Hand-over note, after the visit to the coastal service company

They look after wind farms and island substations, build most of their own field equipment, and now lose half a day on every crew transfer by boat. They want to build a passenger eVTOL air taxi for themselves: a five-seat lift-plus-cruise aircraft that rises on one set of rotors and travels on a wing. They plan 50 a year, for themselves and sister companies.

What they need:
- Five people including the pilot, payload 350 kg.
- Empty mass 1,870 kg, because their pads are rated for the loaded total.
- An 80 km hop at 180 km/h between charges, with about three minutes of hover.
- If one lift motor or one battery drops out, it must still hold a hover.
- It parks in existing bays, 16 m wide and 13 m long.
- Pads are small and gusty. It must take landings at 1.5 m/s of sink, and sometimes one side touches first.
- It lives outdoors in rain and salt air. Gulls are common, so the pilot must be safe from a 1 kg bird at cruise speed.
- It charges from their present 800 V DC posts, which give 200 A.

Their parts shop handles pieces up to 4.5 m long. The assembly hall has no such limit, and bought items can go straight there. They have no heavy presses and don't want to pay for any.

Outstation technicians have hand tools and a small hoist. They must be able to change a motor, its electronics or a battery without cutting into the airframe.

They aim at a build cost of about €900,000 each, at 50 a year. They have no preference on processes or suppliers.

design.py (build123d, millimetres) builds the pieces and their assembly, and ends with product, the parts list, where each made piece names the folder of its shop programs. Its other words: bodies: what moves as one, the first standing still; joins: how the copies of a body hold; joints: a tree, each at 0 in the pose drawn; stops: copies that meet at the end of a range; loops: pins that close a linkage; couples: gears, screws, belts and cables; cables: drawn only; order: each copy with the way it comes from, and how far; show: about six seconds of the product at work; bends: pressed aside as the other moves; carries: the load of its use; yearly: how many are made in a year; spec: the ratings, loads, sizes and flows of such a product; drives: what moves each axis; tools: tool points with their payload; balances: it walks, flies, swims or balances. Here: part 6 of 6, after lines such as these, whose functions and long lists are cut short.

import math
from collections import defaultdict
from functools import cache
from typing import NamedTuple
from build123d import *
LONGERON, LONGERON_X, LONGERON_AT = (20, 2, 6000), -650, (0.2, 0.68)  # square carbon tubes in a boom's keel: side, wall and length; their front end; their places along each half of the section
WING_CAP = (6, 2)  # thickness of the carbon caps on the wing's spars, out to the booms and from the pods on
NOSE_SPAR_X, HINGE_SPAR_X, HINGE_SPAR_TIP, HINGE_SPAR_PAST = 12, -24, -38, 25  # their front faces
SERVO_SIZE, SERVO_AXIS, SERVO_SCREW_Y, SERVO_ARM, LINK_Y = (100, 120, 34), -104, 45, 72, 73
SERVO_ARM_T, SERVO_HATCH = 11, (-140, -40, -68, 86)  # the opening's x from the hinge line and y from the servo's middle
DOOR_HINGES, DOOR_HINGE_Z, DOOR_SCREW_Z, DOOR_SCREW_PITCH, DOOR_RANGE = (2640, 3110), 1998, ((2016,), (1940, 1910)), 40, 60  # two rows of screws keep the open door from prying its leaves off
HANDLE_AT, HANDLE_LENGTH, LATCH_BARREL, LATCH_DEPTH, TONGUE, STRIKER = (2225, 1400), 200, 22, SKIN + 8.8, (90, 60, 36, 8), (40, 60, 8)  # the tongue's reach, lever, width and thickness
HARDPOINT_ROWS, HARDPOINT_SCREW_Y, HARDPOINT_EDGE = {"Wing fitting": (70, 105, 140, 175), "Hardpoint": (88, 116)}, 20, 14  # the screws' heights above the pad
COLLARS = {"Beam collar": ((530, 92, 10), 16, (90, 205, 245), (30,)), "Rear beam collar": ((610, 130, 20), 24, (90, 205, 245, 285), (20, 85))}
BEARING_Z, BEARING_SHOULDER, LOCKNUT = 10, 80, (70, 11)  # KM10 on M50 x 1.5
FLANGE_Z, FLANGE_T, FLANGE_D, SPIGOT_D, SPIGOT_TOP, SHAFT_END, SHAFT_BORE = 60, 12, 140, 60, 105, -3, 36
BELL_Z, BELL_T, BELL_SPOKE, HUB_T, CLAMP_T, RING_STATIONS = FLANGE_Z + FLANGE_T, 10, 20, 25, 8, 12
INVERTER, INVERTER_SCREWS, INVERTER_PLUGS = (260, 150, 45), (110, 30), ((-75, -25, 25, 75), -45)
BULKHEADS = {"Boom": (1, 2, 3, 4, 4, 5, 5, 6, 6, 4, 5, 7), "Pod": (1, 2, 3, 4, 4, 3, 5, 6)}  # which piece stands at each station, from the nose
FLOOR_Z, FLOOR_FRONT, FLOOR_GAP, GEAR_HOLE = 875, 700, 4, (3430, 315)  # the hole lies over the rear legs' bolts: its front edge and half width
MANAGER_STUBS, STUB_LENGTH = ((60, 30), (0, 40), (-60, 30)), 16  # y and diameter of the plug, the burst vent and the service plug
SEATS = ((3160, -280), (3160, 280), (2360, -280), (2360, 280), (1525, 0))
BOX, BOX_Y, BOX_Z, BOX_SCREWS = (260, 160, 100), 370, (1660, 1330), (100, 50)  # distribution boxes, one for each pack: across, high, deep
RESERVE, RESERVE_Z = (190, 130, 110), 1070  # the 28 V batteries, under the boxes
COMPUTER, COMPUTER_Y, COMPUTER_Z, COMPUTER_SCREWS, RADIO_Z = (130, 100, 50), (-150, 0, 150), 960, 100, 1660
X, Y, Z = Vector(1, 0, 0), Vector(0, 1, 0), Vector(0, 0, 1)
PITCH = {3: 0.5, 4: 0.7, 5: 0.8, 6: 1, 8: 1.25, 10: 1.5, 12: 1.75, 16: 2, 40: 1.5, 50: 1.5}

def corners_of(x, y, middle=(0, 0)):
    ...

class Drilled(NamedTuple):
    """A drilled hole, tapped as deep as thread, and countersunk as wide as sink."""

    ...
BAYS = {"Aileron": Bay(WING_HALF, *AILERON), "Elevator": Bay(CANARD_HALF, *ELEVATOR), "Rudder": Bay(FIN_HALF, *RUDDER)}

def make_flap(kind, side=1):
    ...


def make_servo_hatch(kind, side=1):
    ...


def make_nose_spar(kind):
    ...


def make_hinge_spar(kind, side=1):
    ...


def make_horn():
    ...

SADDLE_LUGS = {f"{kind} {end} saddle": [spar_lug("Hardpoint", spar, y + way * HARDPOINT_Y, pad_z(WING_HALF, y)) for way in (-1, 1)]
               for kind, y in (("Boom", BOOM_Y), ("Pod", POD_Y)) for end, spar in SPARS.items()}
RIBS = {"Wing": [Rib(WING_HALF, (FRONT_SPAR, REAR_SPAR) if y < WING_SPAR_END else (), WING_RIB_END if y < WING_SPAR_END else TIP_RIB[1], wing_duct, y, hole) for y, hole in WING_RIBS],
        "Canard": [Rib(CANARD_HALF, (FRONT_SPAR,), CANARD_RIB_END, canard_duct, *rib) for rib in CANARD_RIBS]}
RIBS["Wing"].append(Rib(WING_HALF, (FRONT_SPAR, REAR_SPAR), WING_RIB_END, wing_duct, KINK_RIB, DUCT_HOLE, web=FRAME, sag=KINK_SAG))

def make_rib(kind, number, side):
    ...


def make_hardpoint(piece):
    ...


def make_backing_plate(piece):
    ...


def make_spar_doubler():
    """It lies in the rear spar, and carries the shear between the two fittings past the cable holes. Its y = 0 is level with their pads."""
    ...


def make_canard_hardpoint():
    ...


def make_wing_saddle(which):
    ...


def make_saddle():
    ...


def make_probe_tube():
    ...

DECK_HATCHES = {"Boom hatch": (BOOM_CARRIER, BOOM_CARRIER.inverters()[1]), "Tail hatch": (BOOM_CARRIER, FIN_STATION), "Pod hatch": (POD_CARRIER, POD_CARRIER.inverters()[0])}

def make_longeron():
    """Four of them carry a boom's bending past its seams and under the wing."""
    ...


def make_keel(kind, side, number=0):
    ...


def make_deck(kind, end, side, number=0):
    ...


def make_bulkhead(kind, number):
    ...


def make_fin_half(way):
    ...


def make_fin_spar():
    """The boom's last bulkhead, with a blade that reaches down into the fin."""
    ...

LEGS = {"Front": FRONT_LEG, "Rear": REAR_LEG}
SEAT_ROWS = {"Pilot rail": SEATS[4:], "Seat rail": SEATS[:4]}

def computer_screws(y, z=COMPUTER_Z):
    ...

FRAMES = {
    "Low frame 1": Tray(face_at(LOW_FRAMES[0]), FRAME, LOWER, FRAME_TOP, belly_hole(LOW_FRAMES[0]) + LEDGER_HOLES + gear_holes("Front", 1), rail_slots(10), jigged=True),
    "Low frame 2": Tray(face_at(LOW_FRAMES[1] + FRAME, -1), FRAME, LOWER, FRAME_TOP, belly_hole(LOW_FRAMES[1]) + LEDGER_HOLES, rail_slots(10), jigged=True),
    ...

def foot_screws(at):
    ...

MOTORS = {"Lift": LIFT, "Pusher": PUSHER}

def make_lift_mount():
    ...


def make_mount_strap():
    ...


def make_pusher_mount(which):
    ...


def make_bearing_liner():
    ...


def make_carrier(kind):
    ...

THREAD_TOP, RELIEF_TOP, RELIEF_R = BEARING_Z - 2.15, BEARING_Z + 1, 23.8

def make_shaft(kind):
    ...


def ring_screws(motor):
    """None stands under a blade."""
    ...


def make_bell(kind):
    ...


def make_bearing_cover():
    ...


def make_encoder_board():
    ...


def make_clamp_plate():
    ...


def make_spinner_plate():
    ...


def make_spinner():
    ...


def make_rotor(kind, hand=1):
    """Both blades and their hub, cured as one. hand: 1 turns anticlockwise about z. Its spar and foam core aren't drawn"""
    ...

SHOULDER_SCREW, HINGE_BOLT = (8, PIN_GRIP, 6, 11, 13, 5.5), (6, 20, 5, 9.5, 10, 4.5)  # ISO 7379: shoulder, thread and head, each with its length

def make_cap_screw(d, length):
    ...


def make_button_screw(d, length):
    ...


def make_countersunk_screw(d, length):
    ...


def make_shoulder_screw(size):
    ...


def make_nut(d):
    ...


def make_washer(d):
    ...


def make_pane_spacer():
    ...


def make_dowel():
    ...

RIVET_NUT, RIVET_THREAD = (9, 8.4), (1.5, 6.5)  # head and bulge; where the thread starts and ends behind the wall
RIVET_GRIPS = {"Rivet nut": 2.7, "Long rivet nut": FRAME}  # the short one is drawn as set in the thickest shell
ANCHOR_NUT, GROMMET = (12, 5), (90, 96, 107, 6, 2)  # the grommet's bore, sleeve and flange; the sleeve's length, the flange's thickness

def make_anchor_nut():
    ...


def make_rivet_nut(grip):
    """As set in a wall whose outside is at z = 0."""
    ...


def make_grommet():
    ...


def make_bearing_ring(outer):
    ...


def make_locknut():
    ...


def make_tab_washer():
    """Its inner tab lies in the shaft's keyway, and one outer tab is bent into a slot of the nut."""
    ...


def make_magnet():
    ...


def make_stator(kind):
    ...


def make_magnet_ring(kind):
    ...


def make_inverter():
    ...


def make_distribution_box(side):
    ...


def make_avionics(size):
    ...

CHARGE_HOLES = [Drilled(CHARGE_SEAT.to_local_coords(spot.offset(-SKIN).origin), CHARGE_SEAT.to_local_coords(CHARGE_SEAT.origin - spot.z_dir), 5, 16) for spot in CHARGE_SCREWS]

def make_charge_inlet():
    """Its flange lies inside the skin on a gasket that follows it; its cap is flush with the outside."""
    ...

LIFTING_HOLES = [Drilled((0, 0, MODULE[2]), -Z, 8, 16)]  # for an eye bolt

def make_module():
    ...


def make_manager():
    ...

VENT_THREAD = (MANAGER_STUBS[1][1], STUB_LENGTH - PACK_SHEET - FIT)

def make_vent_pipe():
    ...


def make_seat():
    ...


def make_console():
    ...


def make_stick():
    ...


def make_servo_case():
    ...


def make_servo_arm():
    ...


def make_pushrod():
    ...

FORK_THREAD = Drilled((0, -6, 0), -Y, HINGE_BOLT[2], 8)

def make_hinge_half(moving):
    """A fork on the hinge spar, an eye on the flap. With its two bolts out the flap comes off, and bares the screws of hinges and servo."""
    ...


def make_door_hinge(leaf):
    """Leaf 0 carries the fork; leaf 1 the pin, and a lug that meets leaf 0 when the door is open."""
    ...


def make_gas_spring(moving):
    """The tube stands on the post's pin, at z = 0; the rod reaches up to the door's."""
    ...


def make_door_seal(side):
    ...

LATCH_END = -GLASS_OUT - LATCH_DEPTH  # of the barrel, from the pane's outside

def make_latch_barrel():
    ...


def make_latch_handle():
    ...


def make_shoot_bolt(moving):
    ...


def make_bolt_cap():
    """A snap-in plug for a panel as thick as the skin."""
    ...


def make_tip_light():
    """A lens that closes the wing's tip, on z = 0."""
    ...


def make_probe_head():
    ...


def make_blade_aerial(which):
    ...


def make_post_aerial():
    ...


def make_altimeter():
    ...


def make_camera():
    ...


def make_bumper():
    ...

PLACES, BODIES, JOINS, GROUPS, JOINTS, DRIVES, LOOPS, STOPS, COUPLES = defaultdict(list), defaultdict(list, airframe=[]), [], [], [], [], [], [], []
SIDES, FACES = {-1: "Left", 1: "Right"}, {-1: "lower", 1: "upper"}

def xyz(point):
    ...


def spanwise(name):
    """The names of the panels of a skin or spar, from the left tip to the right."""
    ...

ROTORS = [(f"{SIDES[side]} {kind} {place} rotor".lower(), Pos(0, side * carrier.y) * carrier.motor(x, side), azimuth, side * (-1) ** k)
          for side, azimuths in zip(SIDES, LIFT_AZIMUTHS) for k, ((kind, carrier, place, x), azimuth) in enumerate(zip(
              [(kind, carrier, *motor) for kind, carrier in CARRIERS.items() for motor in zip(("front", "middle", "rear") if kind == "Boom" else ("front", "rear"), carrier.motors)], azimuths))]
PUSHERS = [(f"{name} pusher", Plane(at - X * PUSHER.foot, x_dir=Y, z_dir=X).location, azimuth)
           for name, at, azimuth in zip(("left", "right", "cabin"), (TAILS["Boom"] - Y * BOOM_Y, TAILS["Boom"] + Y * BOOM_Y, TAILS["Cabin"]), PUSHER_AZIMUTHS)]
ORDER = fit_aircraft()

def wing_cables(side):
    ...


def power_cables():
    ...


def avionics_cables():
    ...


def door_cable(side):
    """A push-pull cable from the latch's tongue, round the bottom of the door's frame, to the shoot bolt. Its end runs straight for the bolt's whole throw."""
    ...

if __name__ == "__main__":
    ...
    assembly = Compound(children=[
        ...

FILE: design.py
        *[place * make_rib("Canard", 3, -1) for place in PLACES["Left canard rib 3"]],  # Left canard rib 3
        *[place * make_rib("Canard", 3, 1) for place in PLACES["Right canard rib 3"]],  # Right canard rib 3
        *[place * make_probe_tube() for place in PLACES["Probe tube"]],  # Probe tube
        *[place * make_hardpoint("Wing fitting") for place in PLACES["Wing fitting"]],  # Wing fitting
        *[place * make_backing_plate("Wing fitting") for place in PLACES["Wing fitting plate"]],  # Wing fitting plate
        *[place * make_spar_doubler() for place in PLACES["Spar doubler"]],  # Spar doubler
        *[place * make_hardpoint("Hardpoint") for place in PLACES["Hardpoint"]],  # Hardpoint
        *[place * make_backing_plate("Hardpoint") for place in PLACES["Hardpoint plate"]],  # Hardpoint plate
        *[place * make_canard_hardpoint() for place in PLACES["Canard hardpoint"]],  # Canard hardpoint
        *[place * make_saddle() for place in PLACES["Saddle"]],  # Saddle

        *[place * make_wing_saddle("Boom front saddle") for place in PLACES["Boom front saddle"]],  # Boom front saddle
        *[place * make_wing_saddle("Boom rear saddle") for place in PLACES["Boom rear saddle"]],  # Boom rear saddle
        *[place * make_wing_saddle("Pod front saddle") for place in PLACES["Pod front saddle"]],  # Pod front saddle
        *[place * make_wing_saddle("Pod rear saddle") for place in PLACES["Pod rear saddle"]],  # Pod rear saddle
        *[place * make_flap("Aileron", -1) for place in PLACES["Left aileron"]],  # Left aileron
        *[place * make_servo_hatch("Aileron", -1) for place in PLACES["Left aileron hatch"]],  # Left aileron hatch
        *[place * make_flap("Aileron", 1) for place in PLACES["Right aileron"]],  # Right aileron
        *[place * make_servo_hatch("Aileron", 1) for place in PLACES["Right aileron hatch"]],  # Right aileron hatch
        *[place * make_nose_spar("Aileron") for place in PLACES["Aileron nose spar"]],  # Aileron nose spar
        *[place * make_hinge_spar("Aileron", -1) for place in PLACES["Left aileron hinge spar"]],  # Left aileron hinge spar
        *[place * make_hinge_spar("Aileron", 1) for place in PLACES["Right aileron hinge spar"]],  # Right aileron hinge spar
        *[place * make_flap("Elevator", -1) for place in PLACES["Left elevator"]],  # Left elevator
        *[place * make_servo_hatch("Elevator", -1) for place in PLACES["Left elevator hatch"]],  # Left elevator hatch
        *[place * make_flap("Elevator", 1) for place in PLACES["Right elevator"]],  # Right elevator
        *[place * make_servo_hatch("Elevator", 1) for place in PLACES["Right elevator hatch"]],  # Right elevator hatch
        *[place * make_nose_spar("Elevator") for place in PLACES["Elevator nose spar"]],  # Elevator nose spar
        *[place * make_hinge_spar("Elevator", -1) for place in PLACES["Left elevator hinge spar"]],  # Left elevator hinge spar
        *[place * make_hinge_spar("Elevator", 1) for place in PLACES["Right elevator hinge spar"]],  # Right elevator hinge spar
        *[place * make_flap("Rudder") for place in PLACES["Rudder"]],  # Rudder
        *[place * make_servo_hatch("Rudder") for place in PLACES["Rudder hatch"]],  # Rudder hatch
        *[place * make_nose_spar("Rudder") for place in PLACES["Rudder nose spar"]],  # Rudder nose spar
        *[place * make_hinge_spar("Rudder") for place in PLACES["Rudder hinge spar"]],  # Rudder hinge spar
        *[place * make_horn() for place in PLACES["Horn"]],  # Horn
        *[place * make_keel("Boom", -1) for place in PLACES["Left boom keel"]],  # Left boom keel
        *[place * make_keel("Boom", -1, -1) for place in PLACES["Left boom nose keel"]],  # Left boom nose keel
        *[place * make_keel("Boom", -1, 1) for place in PLACES["Left boom tail keel"]],  # Left boom tail keel
        *[place * make_deck("Boom", -1, -1) for place in PLACES["Left boom front deck"]],  # Left boom front deck
        *[place * make_deck("Boom", -1, -1, -1) for place in PLACES["Left boom nose deck"]],  # Left boom nose deck
        *[place * make_deck("Boom", 1, -1) for place in PLACES["Left boom rear deck"]],  # Left boom rear deck
        *[place * make_deck("Boom", 1, -1, 1) for place in PLACES["Left boom tail deck"]],  # Left boom tail deck
        *[place * make_keel("Boom", 1) for place in PLACES["Right boom keel"]],  # Right boom keel
        *[place * make_keel("Boom", 1, -1) for place in PLACES["Right boom nose keel"]],  # Right boom nose keel
        *[place * make_keel("Boom", 1, 1) for place in PLACES["Right boom tail keel"]],  # Right boom tail keel
        *[place * make_deck("Boom", -1, 1) for place in PLACES["Right boom front deck"]],  # Right boom front deck
        *[place * make_deck("Boom", -1, 1, -1) for place in PLACES["Right boom nose deck"]],  # Right boom nose deck
        *[place * make_deck("Boom", 1, 1) for place in PLACES["Right boom rear deck"]],  # Right boom rear deck
        *[place * make_deck("Boom", 1, 1, 1) for place in PLACES["Right boom tail deck"]],  # Right boom tail deck
        *[place * make_bulkhead("Boom", 1) for place in PLACES["Boom bulkhead 1"]],  # Boom bulkhead 1
        *[place * make_bulkhead("Boom", 2) for place in PLACES["Boom bulkhead 2"]],  # Boom bulkhead 2
        *[place * make_bulkhead("Boom", 3) for place in PLACES["Boom bulkhead 3"]],  # Boom bulkhead 3
        *[place * make_bulkhead("Boom", 4) for place in PLACES["Boom bulkhead 4"]],  # Boom bulkhead 4
        *[place * make_bulkhead("Boom", 5) for place in PLACES["Boom bulkhead 5"]],  # Boom bulkhead 5
        *[place * make_bulkhead("Boom", 6) for place in PLACES["Boom bulkhead 6"]],  # Boom bulkhead 6
        *[place * make_bulkhead("Boom", 7) for place in PLACES["Boom bulkhead 7"]],  # Boom bulkhead 7
        *[place * make_longeron() for place in PLACES["Boom longeron"]],  # Boom longeron
        *[place * make_keel("Pod", -1) for place in PLACES["Left pod keel"]],  # Left pod keel
        *[place * make_keel("Pod", -1, 1) for place in PLACES["Left pod tail keel"]],  # Left pod tail keel
        *[place * make_deck("Pod", -1, -1) for place in PLACES["Left pod front deck"]],  # Left pod front deck
        *[place * make_deck("Pod", 1, -1) for place in PLACES["Left pod rear deck"]],  # Left pod rear deck
        *[place * make_keel("Pod", 1) for place in PLACES["Right pod keel"]],  # Right pod keel
        *[place * make_keel("Pod", 1, 1) for place in PLACES["Right pod tail keel"]],  # Right pod tail keel
        *[place * make_deck("Pod", -1, 1) for place in PLACES["Right pod front deck"]],  # Right pod front deck
        *[place * make_deck("Pod", 1, 1) for place in PLACES["Right pod rear deck"]],  # Right pod rear deck
        *[place * make_bulkhead("Pod", 1) for place in PLACES["Pod bulkhead 1"]],  # Pod bulkhead 1
        *[place * make_bulkhead("Pod", 2) for place in PLACES["Pod bulkhead 2"]],  # Pod bulkhead 2
        *[place * make_bulkhead("Pod", 3) for place in PLACES["Pod bulkhead 3"]],  # Pod bulkhead 3
        *[place * make_bulkhead("Pod", 4) for place in PLACES["Pod bulkhead 4"]],  # Pod bulkhead 4
        *[place * make_bulkhead("Pod", 5) for place in PLACES["Pod bulkhead 5"]],  # Pod bulkhead 5
        *[place * make_bulkhead("Pod", 6) for place in PLACES["Pod bulkhead 6"]],  # Pod bulkhead 6
        *[place * make_fin_half(1) for place in PLACES["Left fin half"]],  # Left fin half
        *[place * make_fin_half(-1) for place in PLACES["Right fin half"]],  # Right fin half
        *[place * make_fin_spar() for place in PLACES["Fin spar"]],  # Fin spar
        *[place * make_lift_mount() for place in PLACES["Lift mount"]],  # Lift mount
        *[place * make_mount_strap() for place in PLACES["Mount strap"]],  # Mount strap
        *[place * make_pusher_mount("Boom") for place in PLACES["Boom pusher mount"]],  # Boom pusher mount
        *[place * make_pusher_mount("Cabin") for place in PLACES["Cabin pusher mount"]],  # Cabin pusher mount
        *[place * make_carrier("Lift") for place in PLACES["Lift carrier"]],  # Lift carrier
        *[place * make_shaft("Lift") for place in PLACES["Lift shaft"]],  # Lift shaft
        *[place * make_bell("Lift") for place in PLACES["Lift bell"]],  # Lift bell
        *[place * make_carrier("Pusher") for place in PLACES["Pusher carrier"]],  # Pusher carrier
        *[place * make_shaft("Pusher") for place in PLACES["Pusher shaft"]],  # Pusher shaft
        *[place * make_bell("Pusher") for place in PLACES["Pusher bell"]],  # Pusher bell
        *[place * make_bearing_cover() for place in PLACES["Bearing cover"]],  # Bearing cover
        *[place * make_bearing_liner() for place in PLACES["Bearing liner"]],  # Bearing liner
        *[place * make_encoder_board() for place in PLACES["Encoder board"]],  # Encoder board
        *[place * make_clamp_plate() for place in PLACES["Clamp plate"]],  # Clamp plate
        *[place * make_spinner_plate() for place in PLACES["Spinner plate"]],  # Spinner plate
        *[place * make_spinner() for place in PLACES["Spinner"]],  # Spinner
        *[place * make_rotor("Lift") for place in PLACES["Anticlockwise rotor"]],  # Anticlockwise rotor
        *[place * make_rotor("Lift", -1) for place in PLACES["Clockwise rotor"]],  # Clockwise rotor
        *[place * make_rotor("Pusher") for place in PLACES["Pusher"]],  # Pusher
        *[place * make_stator("Lift") for place in PLACES["Lift stator"]],  # Lift stator
        *[place * make_magnet_ring("Lift") for place in PLACES["Lift magnet ring"]],  # Lift magnet ring
        *[place * make_stator("Pusher") for place in PLACES["Pusher stator"]],  # Pusher stator
        *[place * make_magnet_ring("Pusher") for place in PLACES["Pusher magnet ring"]],  # Pusher magnet ring
        *[place * make_bearing_ring(True) for place in PLACES["Bearing outer ring"]],  # Bearing outer ring
        *[place * make_bearing_ring(False) for place in PLACES["Bearing inner ring"]],  # Bearing inner ring
        *[place * make_locknut() for place in PLACES["Locknut"]],  # Locknut
        *[place * make_tab_washer() for place in PLACES["Tab washer"]],  # Tab washer
        *[place * make_dowel() for place in PLACES["Dowel"]],  # Dowel
        *[place * make_magnet() for place in PLACES["Encoder magnet"]],  # Encoder magnet
        *[place * make_inverter() for place in PLACES["Inverter"]],  # Inverter
        *[place * make_distribution_box(-1) for place in PLACES["Left distribution box"]],  # Left distribution box
        *[place * make_distribution_box(1) for place in PLACES["Right distribution box"]],  # Right distribution box
        *[place * make_avionics(COMPUTER) for place in PLACES["Flight computer"]],  # Flight computer
        *[place * make_avionics(COMPUTER) for place in PLACES["Radio"]],  # Radio
        *[place * make_avionics(RESERVE) for place in PLACES["Reserve battery"]],  # Reserve battery
        *[place * make_module() for place in PLACES["Battery module"]],  # Battery module
        *[place * make_manager() for place in PLACES["Pack manager"]],  # Pack manager
        *[place * make_vent_pipe() for place in PLACES["Vent pipe"]],  # Vent pipe
        *[place * make_seat() for place in PLACES["Seat"]],  # Seat
        *[place * make_console() for place in PLACES["Console"]],  # Console
        *[place * make_stick() for place in PLACES["Side stick"]],  # Side stick
        *[place * make_servo_case() for place in PLACES["Servo case"]],  # Servo case
        *[place * make_servo_arm() for place in PLACES["Servo arm"]],  # Servo arm
        *[place * make_pushrod() for place in PLACES["Pushrod"]],  # Pushrod
        *[place * make_hinge_half(False) for place in PLACES["Hinge fork"]],  # Hinge fork
        *[place * make_hinge_half(True) for place in PLACES["Hinge eye"]],  # Hinge eye
        *[place * make_door_hinge(0) for place in PLACES["Door hinge fork"]],  # Door hinge fork
        *[place * make_door_hinge(1) for place in PLACES["Door hinge leaf"]],  # Door hinge leaf
        *[place * make_latch_barrel() for place in PLACES["Latch barrel"]],  # Latch barrel
        *[place * make_latch_handle() for place in PLACES["Latch handle"]],  # Latch handle
        *[place * make_shoot_bolt(False) for place in PLACES["Shoot bolt case"]],  # Shoot bolt case
        *[place * make_shoot_bolt(True) for place in PLACES["Shoot bolt"]],  # Shoot bolt
        *[place * make_pane_spacer() for place in PLACES["Pane spacer"]],  # Pane spacer
        *[place * make_bolt_cap() for place in PLACES["Bolt cap"]],  # Bolt cap
        *[place * make_tip_light() for place in PLACES["Red tip light"]],  # Red tip light
        *[place * make_tip_light() for place in PLACES["Green tip light"]],  # Green tip light
        *[place * make_probe_head() for place in PLACES["Air data probe"]],  # Air data probe
        *[place * make_blade_aerial("Radio aerial") for place in PLACES["Radio aerial"]],  # Radio aerial
        *[place * make_blade_aerial("Transponder aerial") for place in PLACES["Transponder aerial"]],  # Transponder aerial
        *[place * make_post_aerial() for place in PLACES["Post aerial"]],  # Post aerial
        *[place * make_altimeter() for place in PLACES["Radar altimeter"]],  # Radar altimeter
        *[place * make_camera() for place in PLACES["Landing camera"]],  # Landing camera
        *[place * make_bumper() for place in PLACES["Fin bumper"]],  # Fin bumper
        *[place * make_shoulder_screw(SHOULDER_SCREW) for place in PLACES["Shoulder screw"]],  # Shoulder screw
        *[place * make_shoulder_screw(HINGE_BOLT) for place in PLACES["Hinge bolt"]],  # Hinge bolt
        *[place * make_washer(6) for place in PLACES["Washer M6"]],  # Washer M6
        *[place * make_washer(10) for place in PLACES["Washer M10"]],  # Washer M10
        *[place * make_washer(16) for place in PLACES["Washer M16"]],  # Washer M16
        *[place * make_anchor_nut() for place in PLACES["Anchor nut"]],  # Anchor nut
        *[place * make_rivet_nut(RIVET_GRIPS["Rivet nut"]) for place in PLACES["Rivet nut"]],  # Rivet nut
        *[place * make_rivet_nut(RIVET_GRIPS["Long rivet nut"]) for place in PLACES["Long rivet nut"]],  # Long rivet nut
        *[place * make_grommet() for place in PLACES["Grommet"]],  # Grommet
        *[place * make_charge_inlet() for place in PLACES["Charge inlet"]],  # Charge inlet
        *[place * make_gas_spring(False) for place in PLACES["Gas spring tube"]],  # Gas spring tube
        *[place * make_gas_spring(True) for place in PLACES["Gas spring rod"]],  # Gas spring rod
        *[place * make_door_seal(-1) for place in PLACES["Left door seal"]],  # Left door seal
        *[place * make_door_seal(1) for place in PLACES["Right door seal"]],  # Right door seal
        *[place * make_button_screw(4, 12) for place in PLACES["Button screw M4x12"]],  # Button screw M4x12
        *[place * make_button_screw(4, 16) for place in PLACES["Button screw M4x16"]],  # Button screw M4x16
        *[place * make_button_screw(4, 20) for place in PLACES["Button screw M4x20"]],  # Button screw M4x20
        *[place * make_button_screw(5, 16) for place in PLACES["Button screw M5x16"]],  # Button screw M5x16
        *[place * make_button_screw(5, 25) for place in PLACES["Button screw M5x25"]],  # Button screw M5x25
        *[place * make_button_screw(8, 25) for place in PLACES["Button screw M8x25"]],  # Button screw M8x25
        *[place * make_countersunk_screw(6, 20) for place in PLACES["Countersunk screw M6x20"]],  # Countersunk screw M6x20
        *[place * make_nut(5) for place in PLACES["Nut M5"]],  # Nut M5
        *[place * make_nut(16) for place in PLACES["Nut M16"]],  # Nut M16
        *[place * make_cap_screw(3, 6) for place in PLACES["Screw M3x6"]],  # Screw M3x6
        *[place * make_cap_screw(4, 20) for place in PLACES["Screw M4x20"]],  # Screw M4x20
        *[place * make_cap_screw(5, 16) for place in PLACES["Screw M5x16"]],  # Screw M5x16
        *[place * make_cap_screw(5, 25) for place in PLACES["Screw M5x25"]],  # Screw M5x25
        *[place * make_cap_screw(6, 12) for place in PLACES["Screw M6x12"]],  # Screw M6x12
        *[place * make_cap_screw(6, 16) for place in PLACES["Screw M6x16"]],  # Screw M6x16
        *[place * make_cap_screw(6, 20) for place in PLACES["Screw M6x20"]],  # Screw M6x20
        *[place * make_cap_screw(8, 20) for place in PLACES["Screw M8x20"]],  # Screw M8x20
        *[place * make_cap_screw(8, 25) for place in PLACES["Screw M8x25"]],  # Screw M8x25
        *[place * make_cap_screw(8, 35) for place in PLACES["Screw M8x35"]],  # Screw M8x35
        *[place * make_cap_screw(8, 55) for place in PLACES["Screw M8x55"]],  # Screw M8x55
        *[place * make_cap_screw(8, 65) for place in PLACES["Screw M8x65"]],  # Screw M8x65
        *[place * make_cap_screw(10, 16) for place in PLACES["Screw M10x16"]],  # Screw M10x16
        *[place * make_cap_screw(10, 25) for place in PLACES["Screw M10x25"]],  # Screw M10x25
        *[place * make_cap_screw(10, 35) for place in PLACES["Screw M10x35"]],  # Screw M10x35
        *[place * make_cap_screw(10, 55) for place in PLACES["Screw M10x55"]],  # Screw M10x55
        *[place * make_cap_screw(12, 70) for place in PLACES["Screw M12x70"]],  # Screw M12x70
        *[place * make_cap_screw(16, 70) for place in PLACES["Screw M16x70"]],  # Screw M16x70
        *[place * make_cap_screw(16, 90) for place in PLACES["Screw M16x90"]],  # Screw M16x90
        *[place * make_cap_screw(16, 100) for place in PLACES["Screw M16x100"]],  # Screw M16x100
        *[place * make_cap_screw(16, 150) for place in PLACES["Screw M16x150"]],  # Screw M16x150
    ])

INFUSED = "cast epoxy"  # skins and wing spars: it is drawn by vacuum through carbon cloth on a one-sided tool; the plies aren't drawn
COMPOSITE, LAMINATE = "bakelite", "phenolic laminate"
WHITE, GEL_COAT, CARBON, GLASS = "white paint", "white plastic", "#26282b plastic", "#101216 plastic"


def made(material, finish, *names, **more):
    return {name: {"folder": name.lower().replace(" ", "_"), "material": material, "finish": finish, **more} for name in names if name in PLACES}


def handed(*names):
    return [f"{side} {name}" for name in names for side in SIDES.values()]


def bought(what, finish, grams, material="aluminium", **more):
    return {"bought": what, "finish": finish, "material": material, "grams": grams, **more}


def threads(holes, male=False):
    return [{"male": male, "d": hole.d, "pitch": PITCH[hole.d], "from": xyz(hole.at), "to": xyz(Vector(hole.at) + Vector(hole.along) * (hole.thread or hole.depth))} for hole in holes]


def backed(spots):
    return threads(Drilled((*spot, 0), Z, 6, 16) for spot in spots)


def motor_parts(kind, what, stator, magnets):
    return {f"{kind} stator": bought(what, "copper", stator, "steel"),
            f"{kind} magnet ring": bought(what, "blackened steel", magnets, "steel", threads=threads(Drilled((*spot, BELL_Z), -Z, 4, 14) for spot in ring_screws(MOTORS[kind])))}


SERVO, SHOOT = "flight control servo, brushless 28 V, 150:1 gearbox, 100 Nm peak, with output sensor", "cable-operated door bolt, 32 mm throw"
BEARING_7210, DOOR_HINGE, LATCH = "angular contact ball bearing 7210, sealed, ceramic balls", "door hinge with stop, 8 mm pin", "quarter-turn door latch 1.5 kN with detents"
GAS_SPRING = "gas spring 8/19, 350 N, 185 mm stroke, with end lock and two eyes"

product = {
    "name": "Lift-plus-cruise air taxi",
    "yearly": 50,
    "pieces": {
        **made(INFUSED, WHITE, *handed("cabin half", "rear cabin half", "fin half", "pod keel", "pod tail keel", *(f"{kind} {end} deck" for kind in ("boom", "pod") for end in ("nose", "front", "rear", "tail"))),
               *spanwise("Canard upper skin"), *spanwise("Canard lower skin")),
        **made(COMPOSITE, WHITE, *handed("front fairing", "rear fairing", "front stub", "rear stub", "aileron", "elevator", "aileron hatch", "elevator hatch"), "Rudder", "Rudder hatch", *DECK_HATCHES, "Cone hatch", "Belly hatch", "Spinner"),
        **made(INFUSED, "black plastic", "Radome"),
        **made(COMPOSITE, "black plastic", "Radome hatch"),
        **made("PA12", "white plastic", "Boom air inlet", "Cone air inlet", *handed("motor inlet")),
        **made("silicone", "red rubber", "Pack gasket"),
        **made("phenolic laminate", "brown plastic", "Pack liner"),
        **made(INFUSED, GEL_COAT, *spanwise("Wing upper skin"), *spanwise("Wing lower skin"), *handed("boom nose keel", "boom keel", "boom tail keel")),  # joined, they are longer than the paint booth: white from the mould
        **made(INFUSED, CARBON, *spanwise("Front spar"), *spanwise("Rear spar")),
        **made(COMPOSITE, CARBON, "Canard spar", *handed("door frame", "door rib", "skid inner half", "skid outer half"),
               *handed(*(f"{kind.lower()} rib {k}" for kind, ribs in RIBS.items() for k in range(1, len(ribs) + 1)), "aileron hinge spar", "elevator hinge spar"), "Rudder hinge spar",
               *(name for name, tray in FRAMES.items() if not tray.milled), *(f"{kind} bulkhead {k}" for kind, numbers in BULKHEADS.items() for k in numbers)),
        **made("aluminium 7075-T6", "aluminium", *(name for name, tray in FRAMES.items() if tray.milled)),  # anodised, and bonded on a ply of glass that keeps them off the carbon
        **made("PC", GLASS, *handed("front pane"), "Windscreen"),  # hard-coated sheet
        **made("acrylic", GLASS, *handed("door pane", "rear pane")),  # all panes are bedded in polyurethane, which lets them expand; its 3 mm bead is drawn as a bond line
        **made(LAMINATE, CARBON, *(f"{kind} nose spar" for kind in BAYS), "Fin spar", "Pillar frame", "Front floor", "Rear floor", "Bay cover", "Gear cover", *(f"{which} {end} rib" for which in LEGS for end in ("foot", "top"))),
        **made("aluminium 7075-T6", "aluminium", *(f"{which} {part}" for which in LEGS for part in ("leg", "yoke", "skid block")), "Gear plate", "Lift mount", "Boom pusher mount", "Cabin pusher mount", "Bearing cover", "Spinner plate"),
        **made("aluminium 7075-T6", "aluminium", "Lift carrier", "Pusher carrier", "Roof beam", "Beam web", *COLLARS, "Spar doubler", "Floor pack rail", "Floor ledger", *SEAT_ROWS, "Latch tongue"),
        **made("aluminium 7075-T6", "aluminium", *HARDPOINT_ROWS, *SADDLE_LUGS),
        **made("aluminium 7075-T6", "black anodised aluminium", "Lift bell", "Pusher bell", "Clamp plate"),
        **made("aluminium 6061-T6", "aluminium", *(f"{piece} plate" for piece in HARDPOINT_ROWS), "Canard hardpoint", "Saddle", "Mount strap", "Horn", "Strut post", "Strut lug", "Door header", "Hinge block"),
        **made("steel C45", "steel", "Bearing liner"),
        **made("aluminium 6061-T6", WHITE, "Probe tube"),
        **{f"{kind} shaft": made("alloy steel 42CrMo4", "steel", f"{kind} shaft")[f"{kind} shaft"] | {"threads": [{"male": True, "d": 50, "pitch": 1.5, "from": [0, 0, SHAFT_END], "to": [0, 0, THREAD_TOP]}]} for kind in MOTORS},
        **made("stainless steel 304", "stainless steel", "Pack box", "Pack end", "Pack lid", "Striker", "Keeper", "Skid shoe"),
        **made("FR4", "green plastic", "Encoder board"),
        # Cap screws are class 12.9, button and countersunk screws stainless A4.
        **{name: {"bought": f"{standard} {name.split()[-1]}"} for name in PLACES
           for start, standard in (("Screw", "ISO4762"), ("Button screw", "ISO7380"), ("Countersunk screw", "ISO10642"), ("Nut", "ISO7040"), ("Washer", "ISO7089")) if name.startswith(start + " M")},
        **{f"{way} rotor": bought(f"carbon-epoxy two-blade eVTOL lift propeller 2800 mm, {way.lower()}, rated 4,200 N and 1,550 rpm, hub for 8 x M10 on 120", CARBON, 5600, "carbon fibre") for way in ("Anticlockwise", "Clockwise")},
        "Pusher": bought("carbon-epoxy two-blade pusher propeller 1640 mm, rated 70 kW at 2,000 rpm, SAE 1 hub", CARBON, 2000, "carbon fibre"),
        **{f"{end.title()} spar {face} cap": bought(f"pultruded carbon-epoxy rod pack, 1,500 MPa, 140 GPa, {width} x {WING_CAP[0]} at its middle, {length} long", CARBON, grams, "carbon fibre")
           for end, width, length, grams in (("front", 125, 14470, 7040), ("rear", 87, 14150, 4800)) for face in FACES.values()},
        "Boom longeron": bought("pultruded carbon-epoxy square tube {0} x {0} x {1}, 1,500 MPa, 140 GPa, {2} long".format(*LONGERON), CARBON, 1340, "carbon fibre"),
        "Encoder magnet": bought("diametrically magnetised NdFeB encoder magnet 6 x 3, grade N35SH", "nickel", 0.6, "steel"),
        "Dowel": {"bought": "ISO2338 4x20"},
        **motor_parts("Lift", "frameless outer-rotor motor 800 V 85 kW, 555 Nm peak", 10700, 5700),
        **motor_parts("Pusher", "frameless outer-rotor motor 800 V 70 kW, 330 Nm peak", 7500, 5400),
        "Bearing outer ring": bought(BEARING_7210, "steel", 250, "steel"),
        "Bearing inner ring": bought(BEARING_7210, "steel", 190, "steel"),
        "Locknut": bought("locknut KM10, M50 x 1.5", "steel", 140, "steel", threads=threads([Drilled((0, 0, 0), Z, 50, LOCKNUT[1])])),
        "Tab washer": bought("lock washer MB10", "steel", 16, "steel"),
        "Inverter": bought("motor inverter 800 V DC 120 A with two 28 V 12 W fans, two diode-coupled inputs, CAN and an isolated RS-422 encoder port", "aluminium", 4000, threads=backed(corners_of(*INVERTER_SCREWS))),
        **{name: bought("distribution box 800 V 400 A with branch fuses, tie and charge contactors and a 28 V 1 kW converter", "grey paint", 5500, threads=backed(corners_of(*BOX_SCREWS))) for name in handed("distribution box")},
        "Flight computer": bought("flight computer 28 V 25 W with inertial unit and satellite receiver", "black paint", 900, threads=backed(computer_screws(0, 0))),
        "Radio": bought("VHF radio, transponder and 4G/5G data link 28 V 40 W", "black paint", 900, threads=backed(computer_screws(0, 0))),
        "Reserve battery": bought("lithium iron phosphate aircraft battery 28 V 15 Ah with protection and thermistor", "#35507a plastic", 3600, threads=backed(computer_screws(0, 0))),
        "Charge inlet": bought("DC charge inlet 800 V 200 A with interlock, gasket and flush cap", "light grey plastic", 900, threads=threads(CHARGE_HOLES)),
        "Battery module": bought("lithium-ion module 200 V 50 Ah with cell fuses, protection and thermistors", "#35507a plastic", 40000, threads=threads(LIFTING_HOLES)),
        "Pack manager": bought("battery manager 800 V 300 A with two latching contactors, precharge, fuse, insulation monitor, service plug and burst vent", "black plastic", 3500,
                               threads=threads([Drilled((0, 0, 0), -Z, VENT_THREAD[0], STUB_LENGTH)], male=True)),
        "Vent pipe": bought("stainless pipe 45 x 1.5 x 150 with M40 x 1.5 socket", "stainless steel", 260, "stainless steel", threads=threads([Drilled((0, 0, 0), -Z, *VENT_THREAD)])),
        "Seat": bought("crashworthy aircraft seat with harness", "dark grey fabric", 11000),
        "Console": bought("pilot's console 28 V 40 W with display and guarded four-pole master switch", "black plastic", 5000, threads=backed(foot_screws((0, 0)))),
        "Side stick": bought("force-sensing side stick 28 V with three channels", "black plastic", 1800, threads=backed(foot_screws((0, 0)))),
        "Servo case": bought(SERVO, "black paint", 1150, threads=threads(Drilled((HINGE_SPAR_X - SERVO_AXIS, way * SERVO_SCREW_Y, 0), -X, 5, 14) for way in (-1, 1))),
        "Servo arm": bought(SERVO, "steel", 120, "steel", threads=threads([Drilled((0, LINK_Y, -SERVO_ARM), -Y, 6, SERVO_ARM_T)])),
        "Pushrod": bought("pushrod 104 mm with two spherical rod ends, 8 mm", "steel", 75, "steel"),
        **{name: bought(f"shoulder screw ISO 7379 {size[0]}x{size[1]}", "steel", grams, "steel", threads=threads([Drilled((0, 0, 0), -Z, *size[2:4])], male=True))
           for name, size, grams in (("Shoulder screw", SHOULDER_SCREW, 11), ("Hinge bolt", HINGE_BOLT, 8))},
        "Hinge fork": bought("control surface hinge fork for a 6 mm bolt", "stainless steel", 62, "stainless steel", threads=threads([FORK_THREAD])),
        "Hinge eye": bought("control surface hinge eye with a 6 mm PTFE-lined bore", "stainless steel", 55, "stainless steel"),
        "Door hinge fork": bought(DOOR_HINGE, "black paint", 70, "steel"),
        "Door hinge leaf": bought(DOOR_HINGE, "black paint", 265, "steel"),
        "Gas spring tube": bought(GAS_SPRING, "black paint", 190, "steel"),
        "Gas spring rod": bought(GAS_SPRING, "steel", 110, "steel"),
        **{name: bought("EPDM sponge door seal 9 x 10, endless", "black rubber", 120, "foam") for name in handed("door seal")},
        "Anchor nut": bought("bonded self-locking anchor nut M4", "stainless steel", 4, "stainless steel", threads=threads([Drilled((0, 0, 0), Z, 4, ANCHOR_NUT[1])])),
        **{name: bought(f"flat-head blind rivet nut M4 for composite walls up to {grip} mm", "stainless steel", 2, "stainless steel", set=True,
                        threads=threads([Drilled(-Z * (grip + RIVET_THREAD[0]), -Z, 4, RIVET_THREAD[1] - RIVET_THREAD[0])])) for name, grip in RIVET_GRIPS.items()},
        "Grommet": bought("flanged cable grommet for a 100 mm hole", "black rubber", 14, "rubber"),
        "Latch barrel": bought(LATCH, "aluminium", 40),
        "Latch handle": bought(LATCH, "stainless steel", 300, "stainless steel", threads=threads([Drilled((0, 0, LATCH_END - 0.1 - TONGUE[3]), Z, 6, 14)])),
        "Shoot bolt case": bought(SHOOT, "aluminium", 70),
        "Shoot bolt": bought(SHOOT, "stainless steel", 50, "stainless steel"),
        "Pane spacer": bought("spacer 5.3 x 10 x 4.5", "stainless steel", 2, "stainless steel"),
        "Bolt cap": bought("snap-in hole plug 27 mm", WHITE, 2, "PA6"),
        "Red tip light": bought("LED navigation light 28 V 5 W, red", "red plastic", 90, "PC"),
        "Green tip light": bought("LED navigation light 28 V 5 W, green", "green plastic", 90, "PC"),
        "Air data probe": bought("five-hole air data probe 28 V with its transducers", "stainless steel", 450, "stainless steel"),
        "Radio aerial": bought("VHF blade antenna with gasket", "black plastic", 220, "PC"),
        "Transponder aerial": bought("L-band blade antenna with gasket", "black plastic", 200, "PC"),
        "Post aerial": bought("mast antenna for satellite and mobile networks", "black plastic", 320, "PC"),
        "Radar altimeter": bought("radar altimeter 28 V 10 W", "grey paint", 400),
        "Landing camera": bought("stalk camera 28 V 4 W with gasket", "black paint", 180),
        "Fin bumper": bought("rubber tail bumper", "black rubber", 130, "rubber"),
    },
    "bodies": dict(BODIES),
    "joins": JOINS,  # screws in tapped holes are also set with threadlocker, which has no join here
    "joints": JOINTS,
    "loops": LOOPS,
    "couples": COUPLES,
    "stops": STOPS,  # a door's gas spring locks at its end and takes the hand's load just before the hinge's lug meets
    "bends": [[f"{side} door seal-1", f"{side} {half}-1"] for side in SIDES.values() for half in ("cabin half", "rear cabin half")],
    # A lift rotor gives 2,200 N on 300 Nm at 1,120 rpm, 2,700 N on its rated 370 Nm, and 3,950 N on 540 Nm at 1,500 rpm; the stack of 52 then bears 42 and 61 kPa.
    "drives": DRIVES,
    "tools": [{"on": "Rear floor-1", "at": [SEATS[2][0], 0, FLOOR_Z], "payload_kg": 350}],
    "balances": True,
    # Rails. 800 V: four packs of 40 kWh, each with a distribution box of its own on 2 x 35 mm2: 150 A in hover, 290 A at the rotors' peak. Every branch is fused.
    # Each box feeds a boom rotor and the pod rotor diagonally across from it; the middle rotors hang on two boxes each. A dead box so stops one opposed pair, and eight rotors hold the hover.
    # Four ties join the boxes in a ring. They are open until a pack is cut off; the other three then give 200 A each.
    # The charge inlet reaches every box. The 800 V floats, watched by the insulation monitors; the cables' screens bond every case to the boxes.
    # 28 V: a 1 kW converter in each box, 35 A, and two 15 Ah batteries, each on the two boxes of its side. These start the aircraft, and keep computers, console and servos alive for an hour without the 800 V.
    # Each of the 13 motors has its own inverter, which also drives its two fans: an orange 2 x 16 mm2 feeder and a grey cable (28 V, two CAN buses) reach it from the box, an orange 3 x 16 mm2 phase lead
    # and a black lead (5 V, RS-422, winding thermistor) go on to the motor, where a thin pair joins the thermistor to the encoder board. There are no brakes: the inverters park the rotors.
    # Servos, tip lights and probe: one cable each from a box. Each flight computer has a cable of its own to every box, to the console and to the stick; altimeter and camera have one each to the middle computer.
    # The tail aerials and the mast go to the radio, and the mast's two satellite leads and the radio to the outer computers.
    # A grey cable (28 V, two CAN buses) joins each pack's manager to its box: it powers the manager, lets the computers precharge and close the contactors, and reports charge, cell temperatures and insulation.
    # The master switch has one pole and one cable for each pack. It opens the latching contactors by energising them, so a broken cable stops nothing.
    # Each cable is one line from plug to plug; its ties, and its sleeves at holes that have no grommet, aren't drawn
    "cables": [*power_cables(), *avionics_cables(), *wing_cables(-1), *wing_cables(1), *map(door_cable, SIDES)],
    "order": ORDER,
    "show": [
        {"move": {"left door handle": 90}, "seconds": 0.3}, {"move": {"left door": DOOR_RANGE}, "seconds": 0.8}, {"move": {"left door": 0}, "seconds": 0.7}, {"move": {"left door handle": 0}, "seconds": 0.3},
        {"light": True, "move": {name: 720 for name, *_ in ROTORS}, "seconds": 1.5, "steady": True},
        *[{"move": {**{name: 720 * k for name, *_ in ROTORS}, **{name: 1080 * (k - 1) for name, *_ in PUSHERS},
                    **{f"{name} {kind}".lower(): way * bay.travel * (side if kind == "Aileron" else 1) for side, name in SIDES.items() for kind, bay in BAYS.items()}}, "seconds": 1.2, "steady": True}
          for k, way in ((2, 1), (3, -1), (4, 0))]],
    "carries": [{"on": [f"Seat-{k}" for k in range(1, len(SEATS) + 1)], "newtons": 3430}],
    "spec": {"grams": 1870000, "size": [11600, 14500, None], "volts": 800},
}
